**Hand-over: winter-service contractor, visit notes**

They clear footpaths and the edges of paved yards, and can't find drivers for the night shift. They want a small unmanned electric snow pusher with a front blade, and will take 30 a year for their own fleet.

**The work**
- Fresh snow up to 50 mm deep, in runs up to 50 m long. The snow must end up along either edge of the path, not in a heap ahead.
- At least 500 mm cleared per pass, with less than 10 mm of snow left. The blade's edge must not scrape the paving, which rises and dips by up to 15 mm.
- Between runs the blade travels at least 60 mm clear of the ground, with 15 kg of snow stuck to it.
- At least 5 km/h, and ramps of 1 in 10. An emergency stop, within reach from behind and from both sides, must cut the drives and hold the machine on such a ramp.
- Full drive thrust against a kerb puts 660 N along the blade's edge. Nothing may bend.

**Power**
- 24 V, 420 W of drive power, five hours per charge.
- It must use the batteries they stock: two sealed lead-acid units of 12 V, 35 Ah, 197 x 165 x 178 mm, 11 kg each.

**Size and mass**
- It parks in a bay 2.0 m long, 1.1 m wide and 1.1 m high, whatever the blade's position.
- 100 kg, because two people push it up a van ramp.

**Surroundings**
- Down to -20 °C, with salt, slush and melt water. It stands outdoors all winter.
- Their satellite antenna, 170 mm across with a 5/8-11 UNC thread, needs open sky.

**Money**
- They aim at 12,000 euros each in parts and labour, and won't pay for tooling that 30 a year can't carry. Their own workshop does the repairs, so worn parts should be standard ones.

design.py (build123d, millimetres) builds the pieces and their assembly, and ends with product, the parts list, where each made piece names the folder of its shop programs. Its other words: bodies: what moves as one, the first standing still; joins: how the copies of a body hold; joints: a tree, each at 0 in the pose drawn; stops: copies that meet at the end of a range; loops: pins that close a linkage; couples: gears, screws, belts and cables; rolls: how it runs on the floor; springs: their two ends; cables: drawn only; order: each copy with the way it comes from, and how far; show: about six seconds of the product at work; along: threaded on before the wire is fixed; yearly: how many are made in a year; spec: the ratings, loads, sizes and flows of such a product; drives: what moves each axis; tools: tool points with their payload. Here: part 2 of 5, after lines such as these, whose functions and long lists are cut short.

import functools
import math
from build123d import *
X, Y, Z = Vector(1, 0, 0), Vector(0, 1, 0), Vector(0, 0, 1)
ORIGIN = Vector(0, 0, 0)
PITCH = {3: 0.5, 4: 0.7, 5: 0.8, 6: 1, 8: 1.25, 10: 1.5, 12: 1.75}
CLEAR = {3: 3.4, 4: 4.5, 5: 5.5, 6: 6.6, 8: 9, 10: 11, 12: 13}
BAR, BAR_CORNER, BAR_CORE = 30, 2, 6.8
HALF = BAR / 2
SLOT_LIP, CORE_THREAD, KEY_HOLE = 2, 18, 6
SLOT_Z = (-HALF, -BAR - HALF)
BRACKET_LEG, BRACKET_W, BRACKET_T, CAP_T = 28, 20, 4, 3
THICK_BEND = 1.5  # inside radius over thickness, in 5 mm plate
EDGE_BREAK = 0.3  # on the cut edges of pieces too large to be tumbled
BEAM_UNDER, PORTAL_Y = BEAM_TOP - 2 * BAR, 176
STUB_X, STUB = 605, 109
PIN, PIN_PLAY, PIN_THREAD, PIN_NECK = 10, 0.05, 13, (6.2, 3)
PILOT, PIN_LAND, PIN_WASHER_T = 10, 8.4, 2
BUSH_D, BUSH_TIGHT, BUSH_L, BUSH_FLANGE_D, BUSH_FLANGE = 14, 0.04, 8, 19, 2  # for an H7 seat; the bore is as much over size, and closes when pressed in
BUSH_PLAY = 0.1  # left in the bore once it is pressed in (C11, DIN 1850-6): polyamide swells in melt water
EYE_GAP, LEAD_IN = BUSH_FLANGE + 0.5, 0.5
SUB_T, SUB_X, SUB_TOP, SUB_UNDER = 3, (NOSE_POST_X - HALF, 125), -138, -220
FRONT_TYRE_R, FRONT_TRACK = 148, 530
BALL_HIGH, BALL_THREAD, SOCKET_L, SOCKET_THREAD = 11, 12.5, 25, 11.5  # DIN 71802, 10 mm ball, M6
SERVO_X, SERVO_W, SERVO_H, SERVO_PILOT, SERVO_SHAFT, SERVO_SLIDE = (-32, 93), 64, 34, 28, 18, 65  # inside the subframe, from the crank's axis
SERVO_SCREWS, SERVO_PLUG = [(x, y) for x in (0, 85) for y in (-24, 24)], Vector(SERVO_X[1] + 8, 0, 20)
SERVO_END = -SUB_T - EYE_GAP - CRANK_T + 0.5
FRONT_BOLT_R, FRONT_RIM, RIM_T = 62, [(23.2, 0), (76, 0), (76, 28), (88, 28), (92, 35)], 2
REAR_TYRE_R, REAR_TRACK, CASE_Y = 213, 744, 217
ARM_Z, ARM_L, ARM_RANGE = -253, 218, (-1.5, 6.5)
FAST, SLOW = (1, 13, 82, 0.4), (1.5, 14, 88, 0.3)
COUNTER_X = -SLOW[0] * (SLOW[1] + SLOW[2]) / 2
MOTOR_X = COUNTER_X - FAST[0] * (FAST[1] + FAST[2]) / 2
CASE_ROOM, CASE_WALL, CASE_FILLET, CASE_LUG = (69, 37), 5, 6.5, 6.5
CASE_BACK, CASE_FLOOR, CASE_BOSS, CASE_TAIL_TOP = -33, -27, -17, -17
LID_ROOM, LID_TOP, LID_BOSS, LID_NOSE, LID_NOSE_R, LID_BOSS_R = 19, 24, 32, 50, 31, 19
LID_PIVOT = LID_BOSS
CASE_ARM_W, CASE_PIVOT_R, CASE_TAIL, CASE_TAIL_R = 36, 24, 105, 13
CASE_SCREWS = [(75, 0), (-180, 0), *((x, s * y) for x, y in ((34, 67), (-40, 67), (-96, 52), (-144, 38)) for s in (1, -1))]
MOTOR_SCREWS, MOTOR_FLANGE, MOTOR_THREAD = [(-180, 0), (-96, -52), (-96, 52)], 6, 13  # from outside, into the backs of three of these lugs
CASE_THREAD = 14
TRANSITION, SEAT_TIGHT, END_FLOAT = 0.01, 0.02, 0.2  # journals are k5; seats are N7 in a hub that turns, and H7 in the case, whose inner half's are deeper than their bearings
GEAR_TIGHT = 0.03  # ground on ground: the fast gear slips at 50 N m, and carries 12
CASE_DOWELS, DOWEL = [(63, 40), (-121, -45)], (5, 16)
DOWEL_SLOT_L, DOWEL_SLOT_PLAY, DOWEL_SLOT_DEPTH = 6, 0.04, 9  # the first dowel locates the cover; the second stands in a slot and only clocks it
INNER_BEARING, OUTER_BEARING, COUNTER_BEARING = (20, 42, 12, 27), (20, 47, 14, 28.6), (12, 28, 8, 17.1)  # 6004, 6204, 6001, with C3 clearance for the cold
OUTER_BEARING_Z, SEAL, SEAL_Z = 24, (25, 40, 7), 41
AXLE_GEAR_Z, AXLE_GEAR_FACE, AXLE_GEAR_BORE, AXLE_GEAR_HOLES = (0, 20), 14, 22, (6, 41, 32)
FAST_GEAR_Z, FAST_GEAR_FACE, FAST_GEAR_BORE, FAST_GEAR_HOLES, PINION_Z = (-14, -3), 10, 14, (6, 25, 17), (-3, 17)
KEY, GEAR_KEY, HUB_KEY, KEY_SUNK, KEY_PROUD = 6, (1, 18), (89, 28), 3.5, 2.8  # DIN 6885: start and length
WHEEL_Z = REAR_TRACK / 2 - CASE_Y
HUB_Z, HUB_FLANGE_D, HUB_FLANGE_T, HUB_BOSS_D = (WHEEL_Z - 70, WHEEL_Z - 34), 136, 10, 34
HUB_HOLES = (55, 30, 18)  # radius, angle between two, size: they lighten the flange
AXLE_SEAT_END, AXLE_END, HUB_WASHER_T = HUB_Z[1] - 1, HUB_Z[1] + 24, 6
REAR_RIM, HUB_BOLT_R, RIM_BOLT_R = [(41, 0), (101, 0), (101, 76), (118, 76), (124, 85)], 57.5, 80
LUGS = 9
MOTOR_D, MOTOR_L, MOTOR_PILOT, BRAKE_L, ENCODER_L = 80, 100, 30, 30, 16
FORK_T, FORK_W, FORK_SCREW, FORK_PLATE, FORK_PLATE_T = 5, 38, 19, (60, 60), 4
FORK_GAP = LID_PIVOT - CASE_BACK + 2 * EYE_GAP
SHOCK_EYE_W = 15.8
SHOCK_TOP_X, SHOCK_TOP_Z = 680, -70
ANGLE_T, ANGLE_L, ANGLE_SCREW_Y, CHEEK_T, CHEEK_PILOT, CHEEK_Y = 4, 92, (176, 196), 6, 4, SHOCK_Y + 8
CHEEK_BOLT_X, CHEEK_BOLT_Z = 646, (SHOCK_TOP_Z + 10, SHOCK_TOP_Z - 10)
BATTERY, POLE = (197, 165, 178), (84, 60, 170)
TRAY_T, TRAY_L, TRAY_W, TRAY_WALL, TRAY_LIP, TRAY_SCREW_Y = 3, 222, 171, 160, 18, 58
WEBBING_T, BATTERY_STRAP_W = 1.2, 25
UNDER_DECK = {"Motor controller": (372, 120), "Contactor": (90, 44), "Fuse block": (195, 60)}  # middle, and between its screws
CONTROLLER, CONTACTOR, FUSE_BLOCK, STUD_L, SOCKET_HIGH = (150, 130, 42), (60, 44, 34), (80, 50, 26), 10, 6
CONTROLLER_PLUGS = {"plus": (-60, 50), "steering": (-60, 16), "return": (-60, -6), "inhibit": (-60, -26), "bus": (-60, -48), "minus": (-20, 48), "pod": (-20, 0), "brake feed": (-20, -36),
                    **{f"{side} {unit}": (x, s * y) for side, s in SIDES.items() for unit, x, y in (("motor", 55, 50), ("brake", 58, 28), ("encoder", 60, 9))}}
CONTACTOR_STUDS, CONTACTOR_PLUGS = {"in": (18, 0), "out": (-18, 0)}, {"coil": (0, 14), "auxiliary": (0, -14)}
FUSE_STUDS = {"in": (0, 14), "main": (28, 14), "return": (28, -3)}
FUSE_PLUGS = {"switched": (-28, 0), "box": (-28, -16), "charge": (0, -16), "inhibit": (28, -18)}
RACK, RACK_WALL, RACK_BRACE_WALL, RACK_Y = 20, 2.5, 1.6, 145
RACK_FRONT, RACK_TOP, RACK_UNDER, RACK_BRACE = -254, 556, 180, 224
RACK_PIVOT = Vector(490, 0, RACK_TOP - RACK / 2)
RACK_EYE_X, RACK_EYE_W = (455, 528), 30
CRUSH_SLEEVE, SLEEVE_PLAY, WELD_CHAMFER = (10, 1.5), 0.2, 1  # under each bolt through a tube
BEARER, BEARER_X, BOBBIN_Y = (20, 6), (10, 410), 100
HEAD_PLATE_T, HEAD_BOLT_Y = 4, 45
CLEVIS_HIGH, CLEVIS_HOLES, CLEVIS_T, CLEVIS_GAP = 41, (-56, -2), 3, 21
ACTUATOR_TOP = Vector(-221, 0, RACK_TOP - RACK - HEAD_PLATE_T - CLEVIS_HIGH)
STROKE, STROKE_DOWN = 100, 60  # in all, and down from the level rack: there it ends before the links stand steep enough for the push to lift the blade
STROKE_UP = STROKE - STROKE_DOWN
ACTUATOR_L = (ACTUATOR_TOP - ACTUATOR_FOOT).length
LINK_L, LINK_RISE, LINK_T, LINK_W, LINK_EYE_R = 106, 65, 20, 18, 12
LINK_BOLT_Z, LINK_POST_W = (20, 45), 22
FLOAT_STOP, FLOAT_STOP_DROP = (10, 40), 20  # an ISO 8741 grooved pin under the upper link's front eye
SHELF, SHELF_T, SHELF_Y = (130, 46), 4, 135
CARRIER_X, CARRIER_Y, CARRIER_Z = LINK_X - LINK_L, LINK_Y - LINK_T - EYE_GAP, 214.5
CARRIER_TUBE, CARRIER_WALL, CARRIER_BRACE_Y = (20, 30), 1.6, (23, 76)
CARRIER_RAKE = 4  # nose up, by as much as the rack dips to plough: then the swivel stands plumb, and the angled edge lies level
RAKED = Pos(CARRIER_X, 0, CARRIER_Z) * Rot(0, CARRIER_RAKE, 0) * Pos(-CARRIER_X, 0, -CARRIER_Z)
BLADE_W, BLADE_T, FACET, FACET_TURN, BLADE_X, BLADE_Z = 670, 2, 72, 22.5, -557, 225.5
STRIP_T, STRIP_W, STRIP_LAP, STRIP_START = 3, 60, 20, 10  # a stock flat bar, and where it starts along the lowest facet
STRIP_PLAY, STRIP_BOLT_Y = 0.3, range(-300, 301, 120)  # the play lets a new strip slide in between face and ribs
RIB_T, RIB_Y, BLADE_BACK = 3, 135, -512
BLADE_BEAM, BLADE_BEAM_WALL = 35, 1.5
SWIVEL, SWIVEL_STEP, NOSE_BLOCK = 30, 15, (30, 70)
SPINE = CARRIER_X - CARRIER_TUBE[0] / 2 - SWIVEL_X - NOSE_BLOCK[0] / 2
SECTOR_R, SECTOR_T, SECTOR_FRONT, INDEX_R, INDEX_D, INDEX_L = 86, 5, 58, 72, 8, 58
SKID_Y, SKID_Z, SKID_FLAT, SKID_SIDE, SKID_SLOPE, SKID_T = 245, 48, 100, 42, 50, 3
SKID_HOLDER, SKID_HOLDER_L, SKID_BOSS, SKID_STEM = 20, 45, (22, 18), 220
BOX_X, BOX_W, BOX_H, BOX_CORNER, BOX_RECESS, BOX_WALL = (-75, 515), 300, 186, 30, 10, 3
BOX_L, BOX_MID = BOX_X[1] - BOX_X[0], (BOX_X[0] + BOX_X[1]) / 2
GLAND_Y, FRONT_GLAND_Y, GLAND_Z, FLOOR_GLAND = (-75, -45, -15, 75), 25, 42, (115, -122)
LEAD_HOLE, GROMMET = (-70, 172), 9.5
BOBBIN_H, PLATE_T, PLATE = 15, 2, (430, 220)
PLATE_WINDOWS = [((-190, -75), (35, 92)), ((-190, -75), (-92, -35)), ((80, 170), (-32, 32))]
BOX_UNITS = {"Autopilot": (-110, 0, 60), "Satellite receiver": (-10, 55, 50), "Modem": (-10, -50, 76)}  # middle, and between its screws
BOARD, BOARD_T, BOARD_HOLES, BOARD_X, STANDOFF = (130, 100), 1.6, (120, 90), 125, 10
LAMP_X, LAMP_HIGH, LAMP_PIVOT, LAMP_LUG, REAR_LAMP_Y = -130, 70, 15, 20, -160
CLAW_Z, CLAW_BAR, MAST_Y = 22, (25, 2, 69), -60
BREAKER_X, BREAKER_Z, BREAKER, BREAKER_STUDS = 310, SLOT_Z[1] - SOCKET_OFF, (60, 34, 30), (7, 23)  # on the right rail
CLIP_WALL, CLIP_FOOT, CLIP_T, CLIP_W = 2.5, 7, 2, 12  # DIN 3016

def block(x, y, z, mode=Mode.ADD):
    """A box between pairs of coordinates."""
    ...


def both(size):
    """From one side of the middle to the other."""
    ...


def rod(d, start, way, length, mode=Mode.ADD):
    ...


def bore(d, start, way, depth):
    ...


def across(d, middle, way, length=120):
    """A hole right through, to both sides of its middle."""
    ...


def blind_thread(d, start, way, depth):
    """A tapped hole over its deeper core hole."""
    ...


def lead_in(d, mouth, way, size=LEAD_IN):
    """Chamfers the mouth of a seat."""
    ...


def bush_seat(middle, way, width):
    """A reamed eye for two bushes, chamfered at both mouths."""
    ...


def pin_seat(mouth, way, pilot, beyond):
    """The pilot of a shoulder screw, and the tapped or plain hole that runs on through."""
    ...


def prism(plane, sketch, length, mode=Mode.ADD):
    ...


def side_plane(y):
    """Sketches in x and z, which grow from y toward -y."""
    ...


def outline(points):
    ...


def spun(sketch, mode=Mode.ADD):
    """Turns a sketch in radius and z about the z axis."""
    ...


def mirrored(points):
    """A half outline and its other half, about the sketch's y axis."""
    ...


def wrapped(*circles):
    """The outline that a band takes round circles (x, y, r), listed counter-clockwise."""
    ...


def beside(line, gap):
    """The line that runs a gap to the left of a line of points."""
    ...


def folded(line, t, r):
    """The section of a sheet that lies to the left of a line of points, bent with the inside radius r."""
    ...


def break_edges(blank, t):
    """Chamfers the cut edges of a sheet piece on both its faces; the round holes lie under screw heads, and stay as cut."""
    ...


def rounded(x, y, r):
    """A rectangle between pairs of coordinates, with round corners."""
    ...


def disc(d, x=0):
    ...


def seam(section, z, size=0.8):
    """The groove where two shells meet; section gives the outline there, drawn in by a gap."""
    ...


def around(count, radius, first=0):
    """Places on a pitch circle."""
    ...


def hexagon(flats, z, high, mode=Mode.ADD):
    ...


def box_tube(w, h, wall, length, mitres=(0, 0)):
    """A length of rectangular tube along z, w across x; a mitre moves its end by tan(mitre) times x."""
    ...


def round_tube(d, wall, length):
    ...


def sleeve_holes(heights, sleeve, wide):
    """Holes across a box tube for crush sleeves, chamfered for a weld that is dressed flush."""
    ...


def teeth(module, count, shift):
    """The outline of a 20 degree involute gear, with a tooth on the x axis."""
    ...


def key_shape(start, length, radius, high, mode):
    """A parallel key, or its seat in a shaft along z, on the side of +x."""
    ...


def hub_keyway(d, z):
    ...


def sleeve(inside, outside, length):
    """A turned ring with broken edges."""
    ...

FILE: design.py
# ---------------------------------------------------------------- rear drives


def case_boss():
    return wrapped((0, 0, 27), (COUNTER_X, 0, LID_BOSS_R))


def case_room():
    return wrapped((0, 0, CASE_ROOM[0]), (MOTOR_X, 0, CASE_ROOM[1]))


@functools.cache
def case_outline(tail):
    """The gear case seen along the axle: wall, screw lugs, the arm to the pivot and, on the inner half, the shock's lug."""
    with BuildSketch() as plan:
        add(wrapped((0, 0, CASE_ROOM[0] + CASE_WALL), (MOTOR_X, 0, CASE_ROOM[1] + CASE_WALL)))
        with Locations(*CASE_SCREWS, *CASE_DOWELS):
            Circle(CASE_LUG)
        with Locations((-ARM_L, 0)):
            Circle(CASE_PIVOT_R)
            Rectangle(ARM_L + MOTOR_X, CASE_ARM_W, align=(Align.MIN, Align.CENTER))
        if tail:
            with Locations((CASE_TAIL / 2, 0)):
                SlotCenterToCenter(CASE_TAIL, 2 * CASE_TAIL_R)
        offset(amount=CASE_FILLET)  # out and in again rounds the inside corners for the cutter
        offset(amount=-CASE_FILLET)
    return plan.sketch


def bearing_pocket(bearing, x, mouth, way, depth):
    """A seat that bears on the outer ring only."""
    bore(bearing[1], (x, 0, mouth), way, depth)
    bore(bearing[3] + 4, (x, 0, mouth), way, depth + 1.5)
    lead_in(bearing[1], (x, 0, mouth), way)


def make_gear_case():
    with BuildPart() as case:
        prism(Plane.XY.offset(CASE_BACK), case_outline(True), CASE_TAIL_TOP - CASE_BACK)
        prism(Plane.XY.offset(CASE_TAIL_TOP), case_outline(False), -CASE_TAIL_TOP)
        prism(Plane.XY.offset(CASE_FLOOR), case_room(), -CASE_FLOOR, Mode.SUBTRACT)
        prism(Plane.XY.offset(CASE_FLOOR), case_boss(), CASE_BOSS - CASE_FLOOR)
        bearing_pocket(INNER_BEARING, 0, CASE_BOSS, -Z, INNER_BEARING[2] + END_FLOAT)
        bearing_pocket(COUNTER_BEARING, COUNTER_X, CASE_BOSS, -Z, COUNTER_BEARING[2] + END_FLOAT)
        across(MOTOR_PILOT, (MOTOR_X, 0, 0), Z)
        lead_in(MOTOR_PILOT, (MOTOR_X, 0, CASE_BACK), Z)
        for x, y in MOTOR_SCREWS:
            across(5 - PITCH[5], (x, y, 0), Z)
            bore(5, (x, y, CASE_BACK), Z, MOTOR_THREAD)
        across(BUSH_D, (-ARM_L, 0, 0), Z)
        lead_in(BUSH_D, (-ARM_L, 0, CASE_BACK), Z)
        across(8, (CASE_TAIL, 0, 0), Z)
        for x, y in CASE_SCREWS:
            blind_thread(5, (x, y, 0), -Z, CASE_THREAD)
        for x, y in CASE_DOWELS:
            bore(DOWEL[0], (x, y, 0), -Z, DOWEL[1] / 2)
            bore(DOWEL[0] - 0.2, (x, y, 0), -Z, DOWEL[1] / 2 + 1)
    return case.part


def dowel_slot():
    """The cover's seat for the second dowel. It points at the first, so the distance between the two may scatter."""
    (x0, y0), (x1, y1) = CASE_DOWELS
    with BuildSketch() as plan:
        with Locations((x1, y1)):
            SlotOverall(DOWEL_SLOT_L, DOWEL[0] + DOWEL_SLOT_PLAY, rotation=math.degrees(math.atan2(y0 - y1, x0 - x1)))
    return plan.sketch


def make_gear_cover():  # the outer half
    with BuildPart() as cover:
        prism(Plane.XY, case_outline(False), LID_TOP)
        rod(2 * CASE_PIVOT_R, (-ARM_L, 0, 0), Z, LID_PIVOT)
        rod(2 * LID_NOSE_R, ORIGIN, Z, LID_NOSE)
        rod(2 * LID_BOSS_R, (COUNTER_X, 0, 0), Z, LID_BOSS)
        prism(Plane.XY, case_room(), LID_ROOM, Mode.SUBTRACT)
        bore(OUTER_BEARING[1], ORIGIN, Z, OUTER_BEARING_Z + OUTER_BEARING[2])
        across(SEAL[1] - 4, ORIGIN, Z)
        bore(SEAL[1], (0, 0, SEAL_Z), Z, LID_NOSE)
        lead_in(OUTER_BEARING[1], Z * LID_ROOM, Z)
        lead_in(SEAL[1], Z * LID_NOSE, -Z)
        bearing_pocket(COUNTER_BEARING, COUNTER_X, LID_ROOM, Z, COUNTER_BEARING[2])
        across(BUSH_D, (-ARM_L, 0, 0), Z)
        lead_in(BUSH_D, (-ARM_L, 0, LID_PIVOT), -Z)
        for x, y in CASE_SCREWS:
            across(CLEAR[5], (x, y, 0), Z)
        across(DOWEL[0], (*CASE_DOWELS[0], 0), Z)
        across(DOWEL[0] - 0.2, (*CASE_DOWELS[1], 0), Z)
        prism(Plane.XY, dowel_slot(), DOWEL_SLOT_DEPTH, Mode.SUBTRACT)
    return cover.part


def axle_profile():
    r, seat, slip = (INNER_BEARING[0] + TRANSITION) / 2, AXLE_GEAR_BORE / 2 - 0.015, INNER_BEARING[0] / 2 - 0.015
    start, gear_end, bearing_end = CASE_BOSS - INNER_BEARING[2], AXLE_GEAR_Z[1] - 0.5, OUTER_BEARING_Z + OUTER_BEARING[2]
    return [(0, start), (r - 0.5, start), (r, start + 0.5), (r, CASE_BOSS), (13, CASE_BOSS), (13, AXLE_GEAR_Z[0]), (seat, AXLE_GEAR_Z[0]), (seat, gear_end), (r, gear_end),
            (r, bearing_end), (slip, bearing_end + 1), (slip, AXLE_SEAT_END - 1), (slip - 1, AXLE_SEAT_END), (6, AXLE_SEAT_END), (6, AXLE_END - 1.2), (4.8, AXLE_END), (0, AXLE_END)]


def make_rear_axle():
    with BuildPart() as axle:
        spun(outline(axle_profile()))
        key_shape(*GEAR_KEY, AXLE_GEAR_BORE / 2 - KEY_SUNK, KEY, Mode.SUBTRACT)
        key_shape(*HUB_KEY, INNER_BEARING[0] / 2 - KEY_SUNK, KEY, Mode.SUBTRACT)
    return axle.part


def tip_radius(stage, wheel):
    module, pinion, gear, shift = stage
    return module * (gear / 2 + 1 - shift if wheel else pinion / 2 + 1 + shift)


def axle_gear_profile():
    (low, high), r, tip = AXLE_GEAR_Z, AXLE_GEAR_BORE / 2, tip_radius(SLOW, True)
    return [(r + 0.5, low), (tip, low), (tip, low + AXLE_GEAR_FACE), (19, low + AXLE_GEAR_FACE), (19, high - 0.5), (18.5, high), (r + 0.5, high), (r, high - 0.5), (r, low + 0.5)]


def make_axle_gear():
    count, radius, d = AXLE_GEAR_HOLES
    with BuildPart() as gear:
        spun(outline([(min(r, 19), z) for r, z in axle_gear_profile()[:2] + axle_gear_profile()[4:]]))
        with BuildSketch() as rim:
            add(teeth(SLOW[0], SLOW[2], -SLOW[3]))
            Circle(18, mode=Mode.SUBTRACT)
            with PolarLocations(radius, count, 30):
                Circle(d / 2, mode=Mode.SUBTRACT)
        extrude(amount=AXLE_GEAR_FACE)
        hub_keyway(AXLE_GEAR_BORE, AXLE_GEAR_Z)
    return gear.part


def fast_gear_profile():
    (low, high), r, tip = FAST_GEAR_Z, FAST_GEAR_BORE / 2, tip_radius(FAST, True)
    return [(r + 0.5, low), (tip, low), (tip, low + FAST_GEAR_FACE), (14, low + FAST_GEAR_FACE), (14, high), (r + 0.5, high), (r, high - 0.5), (r, low + 0.5)]


def make_fast_gear():
    count, radius, d = FAST_GEAR_HOLES
    with BuildPart() as gear:
        spun(outline([(min(r, 14), z) for r, z in fast_gear_profile()[:2] + fast_gear_profile()[4:]]))
        with BuildSketch(Plane.XY.offset(FAST_GEAR_Z[0])):
            add(teeth(FAST[0], FAST[2], -FAST[3]))
            Circle(13, mode=Mode.SUBTRACT)
            with PolarLocations(radius, count):
                Circle(d / 2, mode=Mode.SUBTRACT)
        extrude(amount=FAST_GEAR_FACE)
    return gear.part


def countershaft_profile(pinion):
    r, seat, wide = (COUNTER_BEARING[0] + TRANSITION) / 2, (FAST_GEAR_BORE + GEAR_TIGHT) / 2, COUNTER_BEARING[2]
    start, end = CASE_BOSS - wide, LID_ROOM + wide
    return [(0, start), (r - 0.5, start), (r, start + 0.5), (r, CASE_BOSS), (seat - 0.3, CASE_BOSS), (seat, CASE_BOSS + 1), (seat, PINION_Z[0]), (pinion, PINION_Z[0]),
            (pinion, PINION_Z[1]), (7.5, PINION_Z[1]), (7.5, LID_ROOM), (r, LID_ROOM), (r, end - 0.5), (r - 0.5, end), (0, end)]


def make_countershaft():
    with BuildPart() as shaft:
        spun(outline(countershaft_profile(8)))
        prism(Plane.XY.offset(PINION_Z[0]), teeth(SLOW[0], SLOW[1], SLOW[3]), PINION_Z[1] - PINION_Z[0])
    return shaft.part


def make_gear_ring():
    with BuildPart() as ring:
        sleeve(20.2, 28, OUTER_BEARING_Z - AXLE_GEAR_Z[1])
    return ring.part


def make_seal_sleeve():
    with BuildPart() as tube:
        sleeve(20.05, SEAL[0], HUB_Z[0] - OUTER_BEARING_Z - OUTER_BEARING[2])
    return tube.part


def make_rear_hub():
    (low, floor), r, boss, flange = HUB_Z, INNER_BEARING[0] / 2, HUB_BOSS_D / 2, HUB_FLANGE_D / 2
    face = WHEEL_Z - RIM_T
    back, pilot = face - HUB_FLANGE_T, REAR_RIM[0][0] - 0.1
    with BuildPart() as hub:
        spun(outline([(r + 0.5, low), (boss - 1, low), (boss, low + 1), (boss, floor - 14), (40, back), (flange - 0.5, back), (flange, back + 0.5), (flange, face - 0.5),
                      (flange - 0.5, face), (pilot, face), (pilot, face + 2 * RIM_T - 0.5), (pilot - 0.5, face + 2 * RIM_T), (38, face + 2 * RIM_T), (20, floor),
                      (r + 0.5, floor), (r, floor - 0.5), (r, low + 0.5)]))
        hub_keyway(2 * r, (low, floor))
        for place in around(4, HUB_BOLT_R, 45):
            bore(10, place + Z * back, Z, HUB_FLANGE_T)
        for turn in both(HUB_HOLES[1]):
            for place in around(4, HUB_HOLES[0], turn):
                bore(HUB_HOLES[2], place + Z * back, Z, HUB_FLANGE_T)
    return hub.part


def make_arm_fork():
    wide, drop = FORK_GAP / 2 + FORK_T, ARM_Z - BEAM_UNDER
    with BuildPart() as fork:
        prism(Plane.YZ.offset(-FORK_W / 2), folded([(wide, drop), (wide, 0), (-wide, 0), (-wide, drop)], FORK_T, THICK_BEND * FORK_T), FORK_W)
        for s in (1, -1):
            rod(FORK_W, (0, s * wide, drop), Y * -s, FORK_T)
            bore(PIN, (0, s * wide, drop), Y * -s, FORK_T)
            across(CLEAR[6], (0, s * FORK_SCREW, 0), Z, 20)
    return fork.part


def make_fork_plate():
    with BuildPart() as plate:
        with BuildSketch() as plan:
            Rectangle(*FORK_PLATE)
            fillet(plan.vertices().group_by(Axis.Y)[-1], 4)
            with GridLocations(2 * FORK_SCREW, BAR, 2, 2):
                Circle(CLEAR[6] / 2, mode=Mode.SUBTRACT)
        extrude(amount=FORK_PLATE_T)
    return plate.part


def shock_angle(s):
    """The angle behind the stub that carries a shock's cheek."""
    back = STUB_X + HALF
    with BuildPart() as angle:
        prism(Plane.XY.offset(-ANGLE_L), folded([(CHEEK_BOLT_X + 12 - back, CHEEK_Y), (0, CHEEK_Y), (0, ANGLE_SCREW_Y[0] - 11)], ANGLE_T, ANGLE_T), ANGLE_L)
        for y in ANGLE_SCREW_Y:
            for z in SLOT_Z:
                across(CLEAR[6], (0, y, z), X, 20)
        for z in CHEEK_BOLT_Z:
            across(CLEAR[8], (CHEEK_BOLT_X - back, CHEEK_Y, z), Y, 20)
        if s < 0:
            mirror(about=Plane.XZ, mode=Mode.REPLACE)
    return angle.part


def make_left_shock_angle():
    return shock_angle(-1)


def make_right_shock_angle():
    return shock_angle(1)


def make_shock_cheek():
    bolts = CHEEK_BOLT_X - SHOCK_TOP_X
    with BuildPart() as cheek:
        prism(Plane.XY, rounded((bolts - 12, 22), both(42), 3), CHEEK_T)
        with Locations(*((bolts, z - SHOCK_TOP_Z, CHEEK_T) for z in CHEEK_BOLT_Z)):
            Hole(CLEAR[8] / 2)
        pin_seat(ORIGIN, Z, CHEEK_PILOT, PIN_LAND)
    return cheek.part


# ---------------------------------------------------------------- rack, links and carrier

RACK_X = RACK_FRONT + RACK / 2
RACK_POST = (RACK_PIVOT.Z - RACK_UNDER, (0, -45))
RACK_RAIL = (RACK_EYE_X[0] - RACK_X, (-45, 0))
RACK_DIAGONAL = ((RACK_BRACE - RACK / 2 * math.sqrt(2)) * math.sqrt(2), (-45, 45))
RACK_INSIDE = 2 * RACK_Y - RACK
BRACE_TURN = math.degrees(math.atan2(CARRIER_BRACE_Y[1] - CARRIER_BRACE_Y[0], SPINE))
CARRIER_BRACE = (SPINE / math.cos(math.radians(BRACE_TURN)), (BRACE_TURN, BRACE_TURN))
RACK_SLEEVES = {"post": [LINK_EYE_R + z for z in LINK_BOLT_Z], "rail": [LAMP_X - RACK_X], "crossbar": [RACK_INSIDE / 2 + y for y in both(2 * HEAD_BOLT_Y)]}


def make_rack_post():
    with BuildPart() as post:
        box_tube(RACK, RACK, RACK_WALL, *RACK_POST)
        sleeve_holes(RACK_SLEEVES["post"], CRUSH_SLEEVE, RACK)
    return post.part


def make_rack_rail():
    with BuildPart() as rail:
        box_tube(RACK, RACK, RACK_WALL, *RACK_RAIL)
        sleeve_holes(RACK_SLEEVES["rail"], CRUSH_SLEEVE, RACK)
    return rail.part


def make_rack_diagonal():
    with BuildPart() as brace:
        box_tube(RACK, RACK, RACK_BRACE_WALL, *RACK_DIAGONAL)
        bore(4, (0, 0, RACK_DIAGONAL[0] / 2), X, RACK)  # vent
    return brace.part


def make_rack_crossbar():
    with BuildPart() as bar:
        box_tube(RACK, RACK, RACK_BRACE_WALL, RACK_INSIDE)
        sleeve_holes(RACK_SLEEVES["crossbar"], CRUSH_SLEEVE, RACK)
    return bar.part


def make_crush_sleeve():
    with BuildPart() as tube:
        round_tube(*CRUSH_SLEEVE, RACK)
    return tube.part


def make_rack_eye():
    with BuildPart() as eye:
        block(both(RACK_EYE_W), both(RACK), [x - RACK_PIVOT.X for x in RACK_EYE_X])
        bush_seat(ORIGIN, X, RACK_EYE_W)
    return eye.part


def make_box_bearer():
    with BuildPart() as bearer:
        block(both(BEARER[0]), both(BEARER[1]), both(RACK_INSIDE))
        for s in (1, -1):
            across(6, (0, 0, s * BOBBIN_Y), Y)
    return bearer.part


def make_head_plate():
    bar = RACK_X - ACTUATOR_TOP.X
    with BuildPart() as plate:
        prism(Plane.XY, wrapped((CLEVIS_HOLES[0], 0, 16), (bar, -HEAD_BOLT_Y, 11), (CLEVIS_HOLES[1], 0, 16), (bar, HEAD_BOLT_Y, 11)), HEAD_PLATE_T)
        with Locations(*((x, 0, HEAD_PLATE_T) for x in CLEVIS_HOLES), *((bar, s * HEAD_BOLT_Y, HEAD_PLATE_T) for s in (1, -1))):
            Hole(CLEAR[6] / 2)
    return plate.part


def make_link_post():
    with BuildPart() as post:
        with BuildSketch():
            with Locations((0, 0), (0, LINK_RISE)):
                Circle(LINK_EYE_R)
            with Locations((LINK_EYE_R, -LINK_EYE_R)):
                Rectangle(LINK_POST_W, LINK_RISE + LINK_EYE_R, align=(Align.MAX, Align.MIN))
        extrude(amount=LINK_T)
        for z in (0, LINK_RISE):
            bush_seat((0, z, LINK_T / 2), Z, LINK_T)
        for z in LINK_BOLT_Z:
            across(CLEAR[6], (0, z, LINK_T / 2), X)
    return post.part


def make_link_shelf():
    with BuildPart() as shelf:
        prism(Plane.XY, rounded((-SHELF[0], 6), both(SHELF[1]), 4), SHELF_T)
    return shelf.part


def make_float_link():
    with BuildPart() as link:
        with BuildSketch():
            Circle(LINK_EYE_R - 1)
            Rectangle(LINK_L, LINK_W, align=(Align.MAX, Align.CENTER))
            with Locations((-LINK_L, 0)):
                Circle(LINK_EYE_R)
        extrude(amount=LINK_T)
        pin_seat(Z * LINK_T, -Z, PILOT, 8)
        bush_seat((-LINK_L, 0, LINK_T / 2), Z, LINK_T)
    return link.part


def make_carrier_upright():
    with BuildPart() as upright:
        prism(Plane.XY, wrapped((0, 0, LINK_EYE_R), (0, LINK_RISE, LINK_EYE_R)), LINK_T)
        for z in (0, LINK_RISE):
            pin_seat((0, z, LINK_T), -Z, PILOT, 8)
        across(FLOAT_STOP[0], (0, LINK_RISE - FLOAT_STOP_DROP, 0), Z)
    return upright.part


def make_carrier_crossbar():
    with BuildPart() as bar:
        box_tube(*CARRIER_TUBE, CARRIER_WALL, 2 * CARRIER_Y - LINK_T)
        bore(4, (0, 0, CARRIER_Y - LINK_T / 2), Y, RACK)  # vent
    return bar.part


def make_carrier_spine():
    with BuildPart() as spine:
        box_tube(*CARRIER_TUBE, CARRIER_WALL, SPINE)
        across(INDEX_D + 0.2, (0, 0, INDEX_R - NOSE_BLOCK[0] / 2), Y)
    return spine.part


def make_carrier_brace():
    with BuildPart() as brace:
        box_tube(*CARRIER_TUBE, CARRIER_WALL, *CARRIER_BRACE)
        bore(4, (0, 0, CARRIER_BRACE[0] / 2), X, RACK)  # vent
    return brace.part


def make_carrier_nose():  # its front corners stop the blade's swivel
    with BuildPart() as nose:
        Box(NOSE_BLOCK[0], CARRIER_TUBE[1], NOSE_BLOCK[1])
        bush_seat(ORIGIN, Y, CARRIER_TUBE[1])
    return nose.part


# ---------------------------------------------------------------- blade


def blade_line(last):
    """The blade's face in x and z, from its top edge down to a length along its lowest facet."""
    down = lambda turn, length: Vector(0, -length).rotate(Axis.Z, -turn)
    upper, lower = Vector(0, FACET / 2), Vector(0, -FACET / 2)
    knee = lower + down(FACET_TURN, FACET)
    return [tuple(p)[:2] for p in (upper - down(-FACET_TURN, FACET), upper, lower, knee, knee + down(2 * FACET_TURN, last))]


def strip_bolts():
    """The places of the edge strip's screws on the blade's face."""
    x, z = blade_line(STRIP_START + STRIP_LAP / 2)[-1]
    return [Vector(x, y, z) for y in STRIP_BOLT_Y]


def blade_blank():
    with BuildPart() as blank:
        prism(side_plane(BLADE_W / 2), folded(blade_line(STRIP_START + STRIP_LAP), BLADE_T, BLADE_T), BLADE_W)
    return blank.part


def make_blade_face():
    with BuildPart() as face:
        add(blade_blank())
        break_edges(face, BLADE_T)
        for place in strip_bolts():
            across(CLEAR[6], place, (X - Z).normalized(), 10)
    return face.part


def make_edge_strip():  # stock flat bar, sawn and drilled
    with BuildPart() as strip:
        with BuildSketch(Plane.YZ) as ends:
            Rectangle(BLADE_W, STRIP_T, align=(Align.CENTER, Align.MIN))
            chamfer(ends.vertices(), EDGE_BREAK)
        extrude(amount=STRIP_W)
        for y in STRIP_BOLT_Y:
            across(CLEAR[6], (STRIP_LAP / 2, y, 0), Z)
    return strip.part


def blade_rib(notched):
    """A rib behind the face; it steps over the edge strip."""
    back, beam = BLADE_BACK - BLADE_X + 2, (RAKED * Pos(BLADE_BACK, 0, CARRIER_Z)).position
    front = beside(blade_line(STRIP_START - 0.5), BLADE_T)
    step, toe = (beside(blade_line(at), BLADE_T + STRIP_T + STRIP_PLAY)[-1] for at in (STRIP_START - 0.5, STRIP_START + STRIP_LAP + 8))
    with BuildSketch() as plan:
        Polygon(*front, step, toe, (toe[0] + 10, toe[1] - 6), (back - 21, -118), (back, -88), (back, 24), (front[0][0] + 9, front[0][1] + 3), align=None)
        if notched:
            with Locations((beam.X - BLADE_X, beam.Z - BLADE_Z)):
                Rectangle(2 * BLADE_BEAM, BLADE_BEAM + 0.4, rotation=-CARRIER_RAKE, mode=Mode.SUBTRACT)
    prism(Plane.XY, plan.sketch, RIB_T)


def make_end_rib():
    with BuildPart() as rib:
        blade_rib(False)
    return rib.part


def make_inner_rib():
    with BuildPart() as rib:
        blade_rib(True)
    return rib.part


def make_blade_beam():
    with BuildPart() as beam:
        box_tube(BLADE_BEAM, BLADE_BEAM, BLADE_BEAM_WALL, BLADE_W - 2 * RIB_T)
        bore(4, (0, 0, BLADE_W / 4), Y, BLADE_BEAM)  # vent
    return beam.part


def sector():
    """A half-round plate with the holes that set the blade's angle."""
    with BuildSketch() as plan:
        with BuildLine():
            ThreePointArc((0, -SECTOR_R), (SECTOR_R, 0), (0, SECTOR_R))
            Polyline((0, SECTOR_R), (-SECTOR_FRONT, SECTOR_R), (-SECTOR_FRONT, -SECTOR_R), (0, -SECTOR_R))
        make_face()
        Circle(PIN / 2, mode=Mode.SUBTRACT)
        with PolarLocations(INDEX_R, 9, -4 * SWIVEL_STEP, 9 * SWIVEL_STEP):
            Circle(INDEX_D / 2 + 0.25, mode=Mode.SUBTRACT)
    prism(Plane.XY, plan.sketch, SECTOR_T)


def make_upper_sector():
    with BuildPart() as plate:
        sector()
    return plate.part


def make_lower_sector():
    with BuildPart() as plate:
        sector()
    return plate.part


def make_skid():  # a plough shoe, one piece with its threaded boss
    edge, slope = SKID_FLAT / 2, X.rotate(Axis.Y, -SKID_SLOPE)
    with BuildPart() as skid:
        spun(folded([(0, 0), (edge, 0), (edge + SKID_SIDE * slope.X, SKID_SIDE * slope.Z)], SKID_T, SKID_T))
        rod(SKID_BOSS[0], Z * SKID_T, Z, SKID_BOSS[1])
        bore(12, Z * SKID_T, Z, SKID_BOSS[1])
        across(6, (edge / 2, 0, 0), Z)  # drain
    return skid.part


def make_skid_holder():
    with BuildPart() as holder:
        Box(SKID_HOLDER, SKID_HOLDER, SKID_HOLDER_L)
        across(12.5, ORIGIN, Z)
    return holder.part


# ---------------------------------------------------------------- inside the box

BOBBINS = [(x - BOX_MID, s * BOBBIN_Y) for x in BEARER_X for s in (1, -1)]
BOARD_POSTS = [(BOARD_X + x, y) for x in both(BOARD_HOLES[0]) for y in both(BOARD_HOLES[1])]


def make_equipment_plate():
    middle = sum(BEARER_X) / 2 - BOX_MID
    with BuildPart() as plate:
        with BuildSketch():
            add(rounded([middle + x for x in both(PLATE[0])], both(PLATE[1] + 4), 10))
            with Locations(*BOBBINS):
                Circle(CLEAR[6] / 2, mode=Mode.SUBTRACT)
            with Locations(*((x + end, y) for x, y, span in BOX_UNITS.values() for end in both(span))):
                Circle(CLEAR[4] / 2, mode=Mode.SUBTRACT)
            with Locations(*BOARD_POSTS):
                Circle(2.1, mode=Mode.SUBTRACT)
            with Locations(FLOOR_GLAND):
                Circle(22, mode=Mode.SUBTRACT)
            for x, y in PLATE_WINDOWS:
                add(rounded(x, y, 8), mode=Mode.SUBTRACT)
        extrude(amount=PLATE_T)
    return plate.part


def make_interface_board():
    with BuildPart() as board:
        with BuildSketch():
            Rectangle(*BOARD)
            with GridLocations(*BOARD_HOLES, 2, 2):
                Circle(1.6, mode=Mode.SUBTRACT)
        extrude(amount=BOARD_T)
    return board.part


# ---------------------------------------------------------------- standard parts


def shank(d, length):
    spun(outline([(0, -length), (d / 2 - 0.5, -length), (d / 2, 0.5 - length), (d / 2, 0), (0, 0)]))


def make_button_screw(d, length):
    head, high, key = {4: (7.6, 2.2, 2.5), 5: (9.5, 2.75, 3), 6: (10.5, 3.3, 4), 8: (14, 4.4, 5)}[d]
    with BuildPart() as screw:
        shank(d, length)
        spun(outline([(0, 0), (head / 2, 0), (head / 2, 0.15 * high), (0.42 * head, 0.55 * high), (0.25 * head, high), (0, high)]))
        hexagon(key, 0.4 * high, high, Mode.SUBTRACT)
    return screw.part


def make_cap_screw(d, length):
    head, key = {3: (5.5, 2.5), 4: (7, 3), 5: (8.5, 4), 6: (10, 5), 8: (13, 6), 10: (16, 8)}[d]
    with BuildPart() as screw:
        shank(d, length)
        rod(head, ORIGIN, Z, d)
        hexagon(key, 0.45 * d, d, Mode.SUBTRACT)
    return screw.part


def make_set_screw(d, length):
    with BuildPart() as screw:
        shank(d, length)
        hexagon(d / 2, -2, 2, Mode.SUBTRACT)
    return screw.part


FLATS = {4: 7, 6: 10, 8: 13, 12: 18}


def make_hex_bolt(d, length):
    with BuildPart() as bolt:
        shank(d, length)
        hexagon(FLATS[d], 0, {6: 4, 8: 5.3}[d])
    return bolt.part


def make_nut(d):
    with BuildPart() as nut:
        hexagon(FLATS[d], 0, {4: 3.2, 6: 5.2, 8: 6.8, 12: 10.8}[d])
        across(d, ORIGIN, Z)
    return nut.part


def make_locknut(d):
    with BuildPart() as nut:
        add(make_nut(d))
        rod(0.9 * FLATS[d], ORIGIN, Z, {4: 5, 6: 7, 8: 9.2, 12: 14.4}[d])
        across(d, ORIGIN, Z)
    return nut.part


def make_shoulder_screw(length):  # ISO 7379
    with BuildPart() as screw:
        shank(8, length + PIN_THREAD)
        bore(8, -Z * length, -Z, PIN_NECK[1])
        rod(PIN_NECK[0], -Z * length, -Z, PIN_NECK[1])
        shank(PIN - PIN_PLAY, length)
        rod(16, ORIGIN, Z, 7)
        hexagon(5, 3, 4, Mode.SUBTRACT)
    return screw.part


def ring(inside, outside, high, z=0):
    rod(outside, (0, 0, z), Z, high)
    bore(inside, (0, 0, z), Z, high)


def make_washer(inside, outside, high):
    with BuildPart() as washer:
        ring(inside, outside, high)
    return washer.part


def make_bush():
    a, b, flange = (PIN + BUSH_PLAY + BUSH_TIGHT) / 2, (BUSH_D + BUSH_TIGHT) / 2, BUSH_FLANGE_D / 2
    with BuildPart() as bush:
        spun(outline([(a + 0.3, -BUSH_L), (b - 0.4, -BUSH_L), (b, 1 - BUSH_L), (b, 0), (flange, 0), (flange, BUSH_FLANGE - 0.5), (flange - 1, BUSH_FLANGE),
                      (a + 0.5, BUSH_FLANGE), (a, BUSH_FLANGE - 0.5), (a, 0.3 - BUSH_L)]))
    return bush.part


def ball_row(bearing, play=0):
    """The ring that a bearing's balls sweep."""
    ball = (bearing[1] - bearing[0]) / 4
    with BuildPart(mode=Mode.PRIVATE) as row:
        spun(Pos(bearing[3] / 2 + ball / 4, bearing[2] / 2) * disc(ball + play))
    return row.part


def make_inner_ring(bearing):
    with BuildPart() as inner:
        ring(bearing[0], bearing[3], bearing[2])
        add(ball_row(bearing, 0.2), mode=Mode.SUBTRACT)
    return inner.part


def make_outer_ring(bearing):  # one piece with its balls and seals
    with BuildPart() as outer:
        ring(bearing[3] + 0.6, bearing[1], bearing[2])
        add(ball_row(bearing))
    return outer.part

def make_shaft_seal():  # DIN 3760
    inside, outside, high = SEAL[0] / 2, SEAL[1] / 2, SEAL[2]
    with BuildPart() as seal:
        spun(outline([(outside, 0), (outside, high), (inside + 1, high), (inside, 2.5), (inside, 1.5), (inside + 1.5, 1.5), (inside + 2.2, high - 1.5), (outside - 1.5, high - 1.5), (outside - 1.5, 0)]))
    return seal.part


def make_key(length):  # DIN 6885 A
    with BuildPart() as key:
        key_shape(0, length, 0, KEY, Mode.ADD)
    return key.part


def make_dowel(d, length):
    with BuildPart() as dowel:
        rod(d, ORIGIN, Z, length)
        chamfer(dowel.edges().filter_by(GeomType.CIRCLE), d / 10)
    return dowel.part


def make_index_pin():  # a ball-lock pin; its two balls, under the lower sector, are drawn retracted
    r = INDEX_D / 2 - 0.03
    with BuildPart() as pin:
        spun(outline([(0, -INDEX_L), (r - 1.2, -INDEX_L), (r, 2 - INDEX_L), (r, 0), (6, 0), (6, 4), (4.5, 7), (4.5, 14), (6, 17), (6, 19), (3, 19), (3, 22), (0, 22)]))
    return pin.part


def make_skid_stem():
    with BuildPart() as stem:
        shank(12, SKID_STEM)
    return stem.part


def make_slot_nut():  # the spring ball that keeps it in its place is left out
    with BuildPart() as nut:
        prism(Plane.YZ.offset(-8), outline(mirrored([(5.5, -7), (7.5, -5), (7.5, -SLOT_LIP), (3.8, -SLOT_LIP), (3.8, -0.5)])), 16)
        across(6, ORIGIN, Z)
    return nut.part


def make_corner_bracket(screw=6):
    leg, t = BRACKET_LEG, BRACKET_T
    with BuildPart() as bracket:
        prism(side_plane(BRACKET_W / 2), outline([(0, 0), (leg, 0), (leg, t), (t, leg), (0, leg)]), BRACKET_W)
        block((t, leg), both(BRACKET_W - 5), (t, leg), Mode.SUBTRACT)
        bore(CLEAR[screw], (HALF, 0, 0), Z, t)
        bore(CLEAR[6], (0, 0, HALF), X, t)
    return bracket.part


def make_end_cap(cells):
    with BuildPart() as cap:
        prism(Plane.XY, rounded(both(BAR), both(BAR * cells), BAR_CORNER), CAP_T)
        for k in range(cells):
            rod(BAR_CORE + 0.08, (0, BAR * (k - (cells - 1) / 2), 0), -Z, 8)
    return cap.part


def make_tube_plug():
    with BuildPart() as plug:
        spun(outline([(0, -10), (CLAW_BAR[0] / 2 - CLAW_BAR[1] - 0.5, -10), (CLAW_BAR[0] / 2 - CLAW_BAR[1] + 0.04, -8), (CLAW_BAR[0] / 2 - CLAW_BAR[1] + 0.04, 0),
                      (CLAW_BAR[0] / 2, 0), (CLAW_BAR[0] / 2, 2), (CLAW_BAR[0] / 2 - 1, CAP_T), (0, CAP_T)]))
    return plug.part


def make_ball_stud():  # DIN 71802, with its ball at the origin
    with BuildPart() as stud:
        Sphere(5)
        rod(5, ORIGIN, Z, BALL_HIGH)
        hexagon(8, BALL_HIGH - 3, 3)
        rod(6, (0, 0, BALL_HIGH), Z, BALL_THREAD)
    return stud.part


def make_ball_socket():
    with BuildPart() as socket:
        Sphere(8)
        rod(10, ORIGIN, X, SOCKET_L)
        bore(6, (SOCKET_L, 0, 0), -X, SOCKET_THREAD)
        block(both(17), both(17), (3, 9), Mode.SUBTRACT)
        Sphere(5.05, mode=Mode.SUBTRACT)
    return socket.part


def make_gland():
    with BuildPart() as gland:
        rod(12, (0, 0, -8), Z, 14)
        hexagon(15, 0, 3.5)
        spun(outline([(0, 5.5), (8.35, 5.5), (8.35, 16), (6, 22), (0, 22)]))
        across(6.5, ORIGIN, Z)
    return gland.part


def make_grommet():
    r = GROMMET / 2
    with BuildPart() as grommet:
        spun(outline([(1.5, 2), (r + 1, 2), (r + 1.75, 0), (r, 0), (r, -BOX_WALL), (r + 0.6, -BOX_WALL), (r - 0.5, -BOX_WALL - 2), (1.5, -BOX_WALL - 2)]))
    return grommet.part


def clip_eye(d):
    """The middle of a cable clip's eye, from its screw."""
    return Vector(CLIP_FOOT + d / 2 + CLIP_WALL, 0, d / 2 + CLIP_WALL)


def make_cable_clip(d):
    eye = clip_eye(d)
    with BuildPart() as clip:
        block((-CLIP_FOOT, eye.X), both(CLIP_W), (0, CLIP_T))
        rod(d + 2 * CLIP_WALL - 0.2, eye - Y * CLIP_W / 2, Y, CLIP_W)
        across(d, eye, Y)
        across(CLEAR[6], ORIGIN, Z)
    return clip.part


def make_panel_nut(d, flats, high):
    with BuildPart() as nut:
        hexagon(flats, 0, high)
        across(d, ORIGIN, Z)
    return nut.part


def make_bobbin():
    with BuildPart() as bobbin:
        rod(20, ORIGIN, Z, BOBBIN_H)
        shank(6, 10)
        bore(6, (0, 0, BOBBIN_H), -Z, 9)
    return bobbin.part


# ---------------------------------------------------------------- wheels


def make_front_rim_inner():
    with BuildPart() as rim:
        spun(folded(FRONT_RIM, RIM_T, 2))
        for place in around(4, FRONT_BOLT_R, 45):
            across(CLEAR[8], place, Z)
    return rim.part


def make_front_rim_outer():
    with BuildPart() as rim:
        add(make_front_rim_inner())
        spun(outline([(FRONT_RIM[0][0], 1), (47, 1), (47, RIM_T), (42, 9), (33, 9), (30, 6), (FRONT_RIM[0][0], 6)]))
        for place in around(8, 44, 22.5):  # pressed ribs
            prism(Plane(place, x_dir=Z.cross(place), z_dir=place), outline([(-5, 1), (5, 1), (1.5, 7), (-1.5, 7)]), 24)
        rod(8, (56, 0, 1), Z, 18)  # valve
    return rim.part


def tyre_section(half):
    """A section from its upper half: points, and pairs of points through which an arc runs on."""
    with BuildSketch() as sketch:
        with BuildLine():
            last = half[0]
            for step in half[1:]:
                if isinstance(step[0], tuple):
                    ThreePointArc(last, *step)
                    last = step[1]
                else:
                    Line(last, step)
                    last = step
            mirror(about=Plane.XZ)
        make_face()
    return sketch.sketch


def make_front_tyre():
    r, pitches = FRONT_TYRE_R, 40
    seat, bead = FRONT_RIM[2][0] - 1.6, FRONT_RIM[2][1]  # the bead is stretched onto its seat
    with BuildPart() as tyre:
        spun(tyre_section([(seat, 0), (seat, bead - 3), (seat + 4.6, bead), (FRONT_RIM[3][0], bead), ((112, 38), (r - 12, 33.5)), ((r - 5, 27), (r - 1.5, 17)),
                           (r - 5, 16.5), (r - 5, 13.5), (r - 0.8, 13), (r, 2), (r - 4, 1.5), (r - 4, 0)]))
        spun(tyre_section([(seat - 1, 0), (seat - 1, bead - 9), (FRONT_RIM[3][0], bead - 7), ((112, 32), (r - 17, 26)), (r - 11, 12), (r - 11, 0)]), Mode.SUBTRACT)
        groove = outline([(-2, 3), (2, 3), (7, 15), (2, 25), (6, 40), (1, 40), (-2.5, 25), (2.5, 15)])
        with BuildPart(mode=Mode.PRIVATE) as cutter:
            prism(Plane.YZ.offset(r - 14), groove, 16)
            prism(side_plane(20), outline([(r - 4.5, 0), (r - 6, 20), (r - 14, 34), (r - 14, 41), (r + 3, 41), (r + 3, 0)]), 40, Mode.INTERSECT)
        add([Rot(0, 0, 360 / pitches * (k + flip / 360)) * Rot(flip, 0, 0) * cutter.part for k in range(pitches) for flip in (0, 180)], mode=Mode.SUBTRACT)
    return tyre.part


def make_rear_rim_inner():
    with BuildPart() as rim:
        spun(folded(REAR_RIM, RIM_T, 6))
        for place in around(4, HUB_BOLT_R, 45):
            across(CLEAR[10], place, Z, 10)
        for place in around(6, RIM_BOLT_R, 30):
            across(CLEAR[8], place, Z, 10)
    return rim.part


def make_rear_rim_outer():
    with BuildPart() as rim:
        add(make_rear_rim_inner())
        rod(9, (-RIM_BOLT_R, 0, 1), Z, 22)  # valve
    return rim.part


def make_rear_tyre():
    r, first = REAR_TYRE_R, 101
    seat, bead = REAR_RIM[2][0] - 1.9, REAR_RIM[2][1]  # the bead is stretched onto its seat
    spine = [(-40, 100), (-39, 76), (-4, 38), (42, -10)]
    with BuildPart(mode=Mode.PRIVATE) as lug:
        loft([Plane.XZ.offset(x) * outline([*beside(spine, half), *beside(spine, -half)[::-1]]) for x, half in ((150, 17), (r + 2, 5.5))], ruled=True)
        spun(outline([(152, 94), (r, 87), (r, -30), (152, -30)]), Mode.INTERSECT)
    with BuildPart() as tyre:
        spun(tyre_section([(seat, 0), (seat, bead - 7), (seat + 8.9, bead), (REAR_RIM[3][0], bead), ((150, 97), (184, 78)), ((191, 42), (194, 0))]))
        pair = (Rot(0, 0, first) * lug.part, Rot(0, 0, first + 180 / LUGS) * lug.part.mirror(Plane.XY))
        add([Rot(0, 0, 360 / LUGS * k) * one for k in range(LUGS) for one in pair])
        spun(tyre_section([(seat - 1, 0), (seat - 1, bead - 16), (REAR_RIM[3][0], bead - 9), ((148, 88), (176, 73)), ((183, 40), (186, 0))]), Mode.SUBTRACT)
    return tyre.part


# ---------------------------------------------------------------- coil-overs, motors and actuator


def strut_eye(unit, z, way, neck):
    rod(20, (0, -SHOCK_EYE_W / 2, z), Y, SHOCK_EYE_W)
    rod(13, (0, 0, z), way, neck)
    across(unit["eye"], (0, 0, z), Y)


def make_damper_body(unit):
    (d, top), (seat_d, seat), (out, squeezed) = unit["body"], unit["seat"], unit["stroke"]
    with BuildPart() as body:
        strut_eye(unit, 0, Z, unit["neck"])
        rod(d, (0, 0, unit["neck"]), Z, top - unit["neck"])
        rod(seat_d, (0, 0, seat), -Z, 3)
        bore(d - 5, (0, 0, unit["piston"] + squeezed), Z, 8 + out - squeezed)
        bore(8.1, (0, 0, unit["piston"]), Z, top)
    return body.part


def make_damper_rod(unit):
    shoulder = unit["length"] - unit["cap"]
    with BuildPart() as piston:
        rod(unit["body"][0] - 5.1, (0, 0, unit["piston"]), Z, 8)
        rod(8, (0, 0, unit["piston"]), Z, shoulder - unit["piston"])
        rod(6, (0, 0, shoulder), Z, 8)
    return piston.part


def make_spring_cap(unit, shroud=0):
    seat = unit["length"] - unit["cap"]
    with BuildPart() as cap:
        strut_eye(unit, unit["length"], -Z, unit["cap"])
        rod(unit["seat"][0] + 2 * bool(shroud), (0, 0, seat), Z, 3)
        if shroud:
            ring(unit["seat"][0] - 1, unit["seat"][0] + 2, shroud, seat - shroud)
        bore(6, (0, 0, seat), Z, 10)
    return cap.part


MOTOR_TAIL = CASE_BACK - MOTOR_L
BRAKE_TAIL = MOTOR_TAIL - BRAKE_L
MOTOR_LEAD, BRAKE_LEAD, ENCODER_LEAD = (MOTOR_D / 2 + 6, MOTOR_TAIL + 16), (MOTOR_D / 2 + 3, BRAKE_TAIL + 8), (30, BRAKE_TAIL - 8)  # from the axis, and along it
MAGNET_D, MAGNET_W, MAGNET_Z = 20, 6, BRAKE_TAIL - 7
BRAKE_BOLTS, ENCODER_BOLTS = around(3, 33), around(2, 17, 90)


def make_motor_stator():
    with BuildPart() as stator:
        rod(MOTOR_D, (0, 0, CASE_BACK), -Z, MOTOR_L)
        chamfer(stator.edges().filter_by(GeomType.CIRCLE).sort_by(Axis.Z)[0], 1.5)
        for x, y in MOTOR_SCREWS:  # the flange's ears
            prism(Plane.XY.offset(CASE_BACK - MOTOR_FLANGE), wrapped((0, 0, 24), (x - MOTOR_X, y, CASE_LUG)), MOTOR_FLANGE)
            bore(CLEAR[5], (x - MOTOR_X, y, CASE_BACK), -Z, MOTOR_FLANGE)
        rod(MOTOR_PILOT - 0.05, (0, 0, CASE_BACK), Z, 4)
        rod(16, Z * MOTOR_LEAD[1], -X, MOTOR_LEAD[0])  # lead outlet
        bore(58, (0, 0, CASE_BACK - 12), -Z, MOTOR_L - 24)
        bore(12.05, (0, 0, CASE_BACK + 4), -Z, MOTOR_L + 4)
        for place in BRAKE_BOLTS:
            bore(4, place + Z * MOTOR_TAIL, Z, 8)
    return stator.part


def make_motor_rotor():
    with BuildPart() as rotor:
        rod(12, (0, 0, FAST_GEAR_Z[0] - 2), -Z, FAST_GEAR_Z[0] - 2 - MOTOR_TAIL)
        prism(Plane.XY.offset(FAST_GEAR_Z[0] - 2), teeth(FAST[0], FAST[1], FAST[3]), FAST_GEAR_FACE + 3)
        rod(20, (0, 0, CASE_BACK - 12.1), -Z, MOTOR_L - 24.2)
        rod(57, (0, 0, CASE_BACK - 16), -Z, 52)  # armature
        rod(28, (0, 0, MOTOR_TAIL + 14), Z, 14)  # commutator
        rod(8, (0, 0, MOTOR_TAIL), -Z, BRAKE_L + ENCODER_L - 5)
    return rotor.part


def make_brake_body():  # one piece with its release lever
    with BuildPart() as brake:
        rod(MOTOR_D - 4, (0, 0, MOTOR_TAIL), -Z, BRAKE_L)
        block((0, 62), both(10), (MOTOR_TAIL - 12, MOTOR_TAIL - 15))  # release lever
        rod(10, Z * BRAKE_LEAD[1], -X, BRAKE_LEAD[0])  # lead outlet
        bore(57, (0, 0, MOTOR_TAIL - 3), -Z, 5.4)
        bore(12, (0, 0, MOTOR_TAIL), -Z, BRAKE_L)
        for place in BRAKE_BOLTS:
            bore(CLEAR[4], place + Z * MOTOR_TAIL, -Z, BRAKE_L)
        for place in ENCODER_BOLTS:
            bore(3, place + Z * BRAKE_TAIL, Z, 7)
    return brake.part


def make_brake_disc():
    with BuildPart() as disc:
        ring(8 - SEAT_TIGHT, 56, 5, MOTOR_TAIL - 8.2)
    return disc.part


def make_encoder_body():
    with BuildPart() as encoder:
        rod(44, (0, 0, BRAKE_TAIL), -Z, ENCODER_L)
        block((-ENCODER_LEAD[0], 0), both(14), (ENCODER_LEAD[1] - 5, ENCODER_LEAD[1] + 5))  # plug
        bore(MAGNET_D + 2, (0, 0, BRAKE_TAIL), -Z, ENCODER_L - 3)
        for place in ENCODER_BOLTS:
            bore(CLEAR[3], place + Z * BRAKE_TAIL, -Z, ENCODER_L)
    return encoder.part


def make_encoder_magnet():
    with BuildPart() as magnet:
        ring(8, MAGNET_D, MAGNET_W, MAGNET_Z - MAGNET_W / 2)
        bore(3, Z * MAGNET_Z, X, MAGNET_D)
    return magnet.part


def make_servo_case():
    with BuildPart() as case:
        prism(Plane.XY, rounded(SERVO_X, both(SERVO_W), 12), SERVO_H)  # gear case
        rod(52, (62, 0, SERVO_H), Z, 40)  # motor
        rod(14, SERVO_PLUG, -X, 8)  # keyed socket
        rod(SERVO_PILOT - 0.3, ORIGIN, -Z, SUB_T)
        bore(22.05, -Z * SUB_T, Z, 18)
        bore(36, Z * 15, Z, 10)
        for x, y in SERVO_SCREWS:
            bore(6, (x, y, 0), Z, 12)
    return case.part


def make_servo_output():
    shoulder = -SUB_T - EYE_GAP
    with BuildPart() as output:
        rod(35.9, Z * 15.05, Z, 9.9)
        rod(22, Z * shoulder, Z, 16 - shoulder)
        shank(SERVO_SHAFT - 0.03, -SERVO_END)
        key_shape(SERVO_END + 0.5, GEAR_KEY[1], SERVO_SHAFT / 2 - KEY_SUNK, KEY, Mode.SUBTRACT)
        bore(8, Z * SERVO_END, Z, 16)
    return output.part


ACTUATOR_TUBE, ACTUATOR_MOTOR_X = 190, -34
ACTUATOR_LEAD = Vector(ACTUATOR_MOTOR_X, -24, 28)


def make_actuator_body():
    with BuildPart() as body:
        rod(20, (0, 0, -9), Z, 24)
        prism(Plane.XY.offset(14), wrapped((0, 0, 17), (ACTUATOR_MOTOR_X, 0, 20)), 30)  # gear case
        rod(30, (0, 0, 44), Z, ACTUATOR_TUBE - 44)
        rod(37, (ACTUATOR_MOTOR_X, 0, 44), Z, 68)  # motor
        rod(12, (ACTUATOR_MOTOR_X, 0, 112), Z, 4)
        seam(lambda inset: wrapped((0, 0, 17 - inset), (ACTUATOR_MOTOR_X, 0, 20 - inset)), 36)  # the gear case's lid
        seam(lambda inset: disc(37 - 2 * inset, ACTUATOR_MOTOR_X), 106)  # the motor's cap
        rod(10, ACTUATOR_LEAD, Y, 8)  # lead outlet
        bore(24, (0, 0, ACTUATOR_TUBE), -Z, STROKE + 26)
        across(6.1, ORIGIN, Y)
    return body.part


def make_actuator_collar():
    with BuildPart() as collar:
        ring(20.1, 35, 11, ACTUATOR_TUBE)
    return collar.part


def make_actuator_rod():
    nut = ACTUATOR_TUBE - STROKE_UP
    with BuildPart() as tube:
        rod(23.9, (0, 0, nut), -Z, 26)  # the lead screw's nut
        rod(20, (0, 0, nut), Z, ACTUATOR_L + 9 - nut)
        across(6.1, (0, 0, ACTUATOR_L), Y)
    return tube.part


def make_actuator_clevis():
    wide, front, rear = CLEVIS_GAP / 2 + CLEVIS_T, CLEVIS_HOLES[0] - 12, 9
    with BuildPart() as clevis:
        prism(Plane.YZ.offset(front), folded([(-wide, 50), (-wide, 0), (wide, 0), (wide, 50)], CLEVIS_T, 2), rear - front)
        prism(side_plane(wide), wrapped((0, CLEVIS_HIGH, 8), (front, 13, 0), (front, 0, 0), (rear, 0, 0)), 2 * wide, Mode.INTERSECT)
        across(6.1, (0, 0, CLEVIS_HIGH), Y)
        for x in CLEVIS_HOLES:
            bore(CLEAR[6], (x, 0, 0), Z, CLEVIS_T)
    return clevis.part


# ---------------------------------------------------------------- batteries and power electrics


def make_battery():
    long, wide, high = BATTERY
    with BuildPart() as battery:
        prism(Plane.XY, rounded(both(long - 2), both(wide - 2), 5), high - 24)
        prism(Plane.XY.offset(high - 24), rounded(both(long), both(wide), 5), 24)
        for s in (1, -1):
            block((POLE[0] - 20, long), (s * (POLE[1] - 20), s * wide), (high - 18, high), Mode.SUBTRACT)
            rod(14, (POLE[0], s * POLE[1], POLE[2]), -Z, 10)
    return battery.part


def band(loop, thick):
    """The section of webbing drawn tight round an outline."""
    with BuildSketch() as sketch:
        Polygon(*beside([loop[-1], *loop, loop[0]], -thick)[1:-1], align=None)
        Polygon(*loop, align=None, mode=Mode.SUBTRACT)
    return sketch.sketch


def make_battery_strap():  # its cam buckle is left out
    long = BATTERY[0] / 2
    with BuildPart() as strap:
        loop = mirrored([(long, -TRAY_T), (long, BATTERY[2])])
        prism(side_plane(BATTERY_STRAP_W / 2), band(loop, WEBBING_T), BATTERY_STRAP_W)
    return strap.part


def deck_unit(name, size, plugs, studs={}):
    """A cased unit that hangs on two M5 screws, with keyed sockets and studs underneath."""
    prism(Plane.XY.offset(-size[2]), rounded(both(size[0]), both(size[1]), 5), size[2])
    for x in both(UNDER_DECK[name][1]):
        bore(5, (x, 0, 0), -Z, 10)
    for x, y in plugs.values():
        block((x - 8, x + 8), (y - 6, y + 6), (-size[2], -size[2] - SOCKET_HIGH))
    for x, y in studs.values():
        rod(12, (x, y, -size[2]), -Z, STUD_L)


def make_motor_controller():
    with BuildPart() as unit:
        deck_unit("Motor controller", CONTROLLER, CONTROLLER_PLUGS)
    return unit.part


def make_contactor():
    with BuildPart() as unit:
        deck_unit("Contactor", CONTACTOR, CONTACTOR_PLUGS, CONTACTOR_STUDS)
    return unit.part


def make_fuse_block():
    with BuildPart() as unit:
        deck_unit("Fuse block", FUSE_BLOCK, FUSE_PLUGS, FUSE_STUDS)
    return unit.part


def make_breaker():  # one piece with its key
    long, wide, deep = BREAKER
    with BuildPart() as breaker:
        prism(Plane.XY.offset(-deep), rounded(both(long), both(wide), 3), deep)
        rod(20, ORIGIN, Z, 14)
        block(both(17), both(6), (14, 30))  # key
        for z in BREAKER_STUDS:
            rod(12, (-long / 2, 0, -z), -X, STUD_L)
    return breaker.part


def make_charge_socket():
    with BuildPart() as socket:
        spun(outline([(0, -18), (10, -18), (10, 0), (14, 0), (14, 14), (11.5, 16), (11.5, 28), (14.5, 30), (14.5, 40), (12, 42), (12, 48), (14, 50), (14, 62), (11, 66), (0, 66)]))
    return socket.part


POD_LEAD, ANTENNA_SOCKET = Vector(-90, 0, 28), Vector(-20, -27, 2)
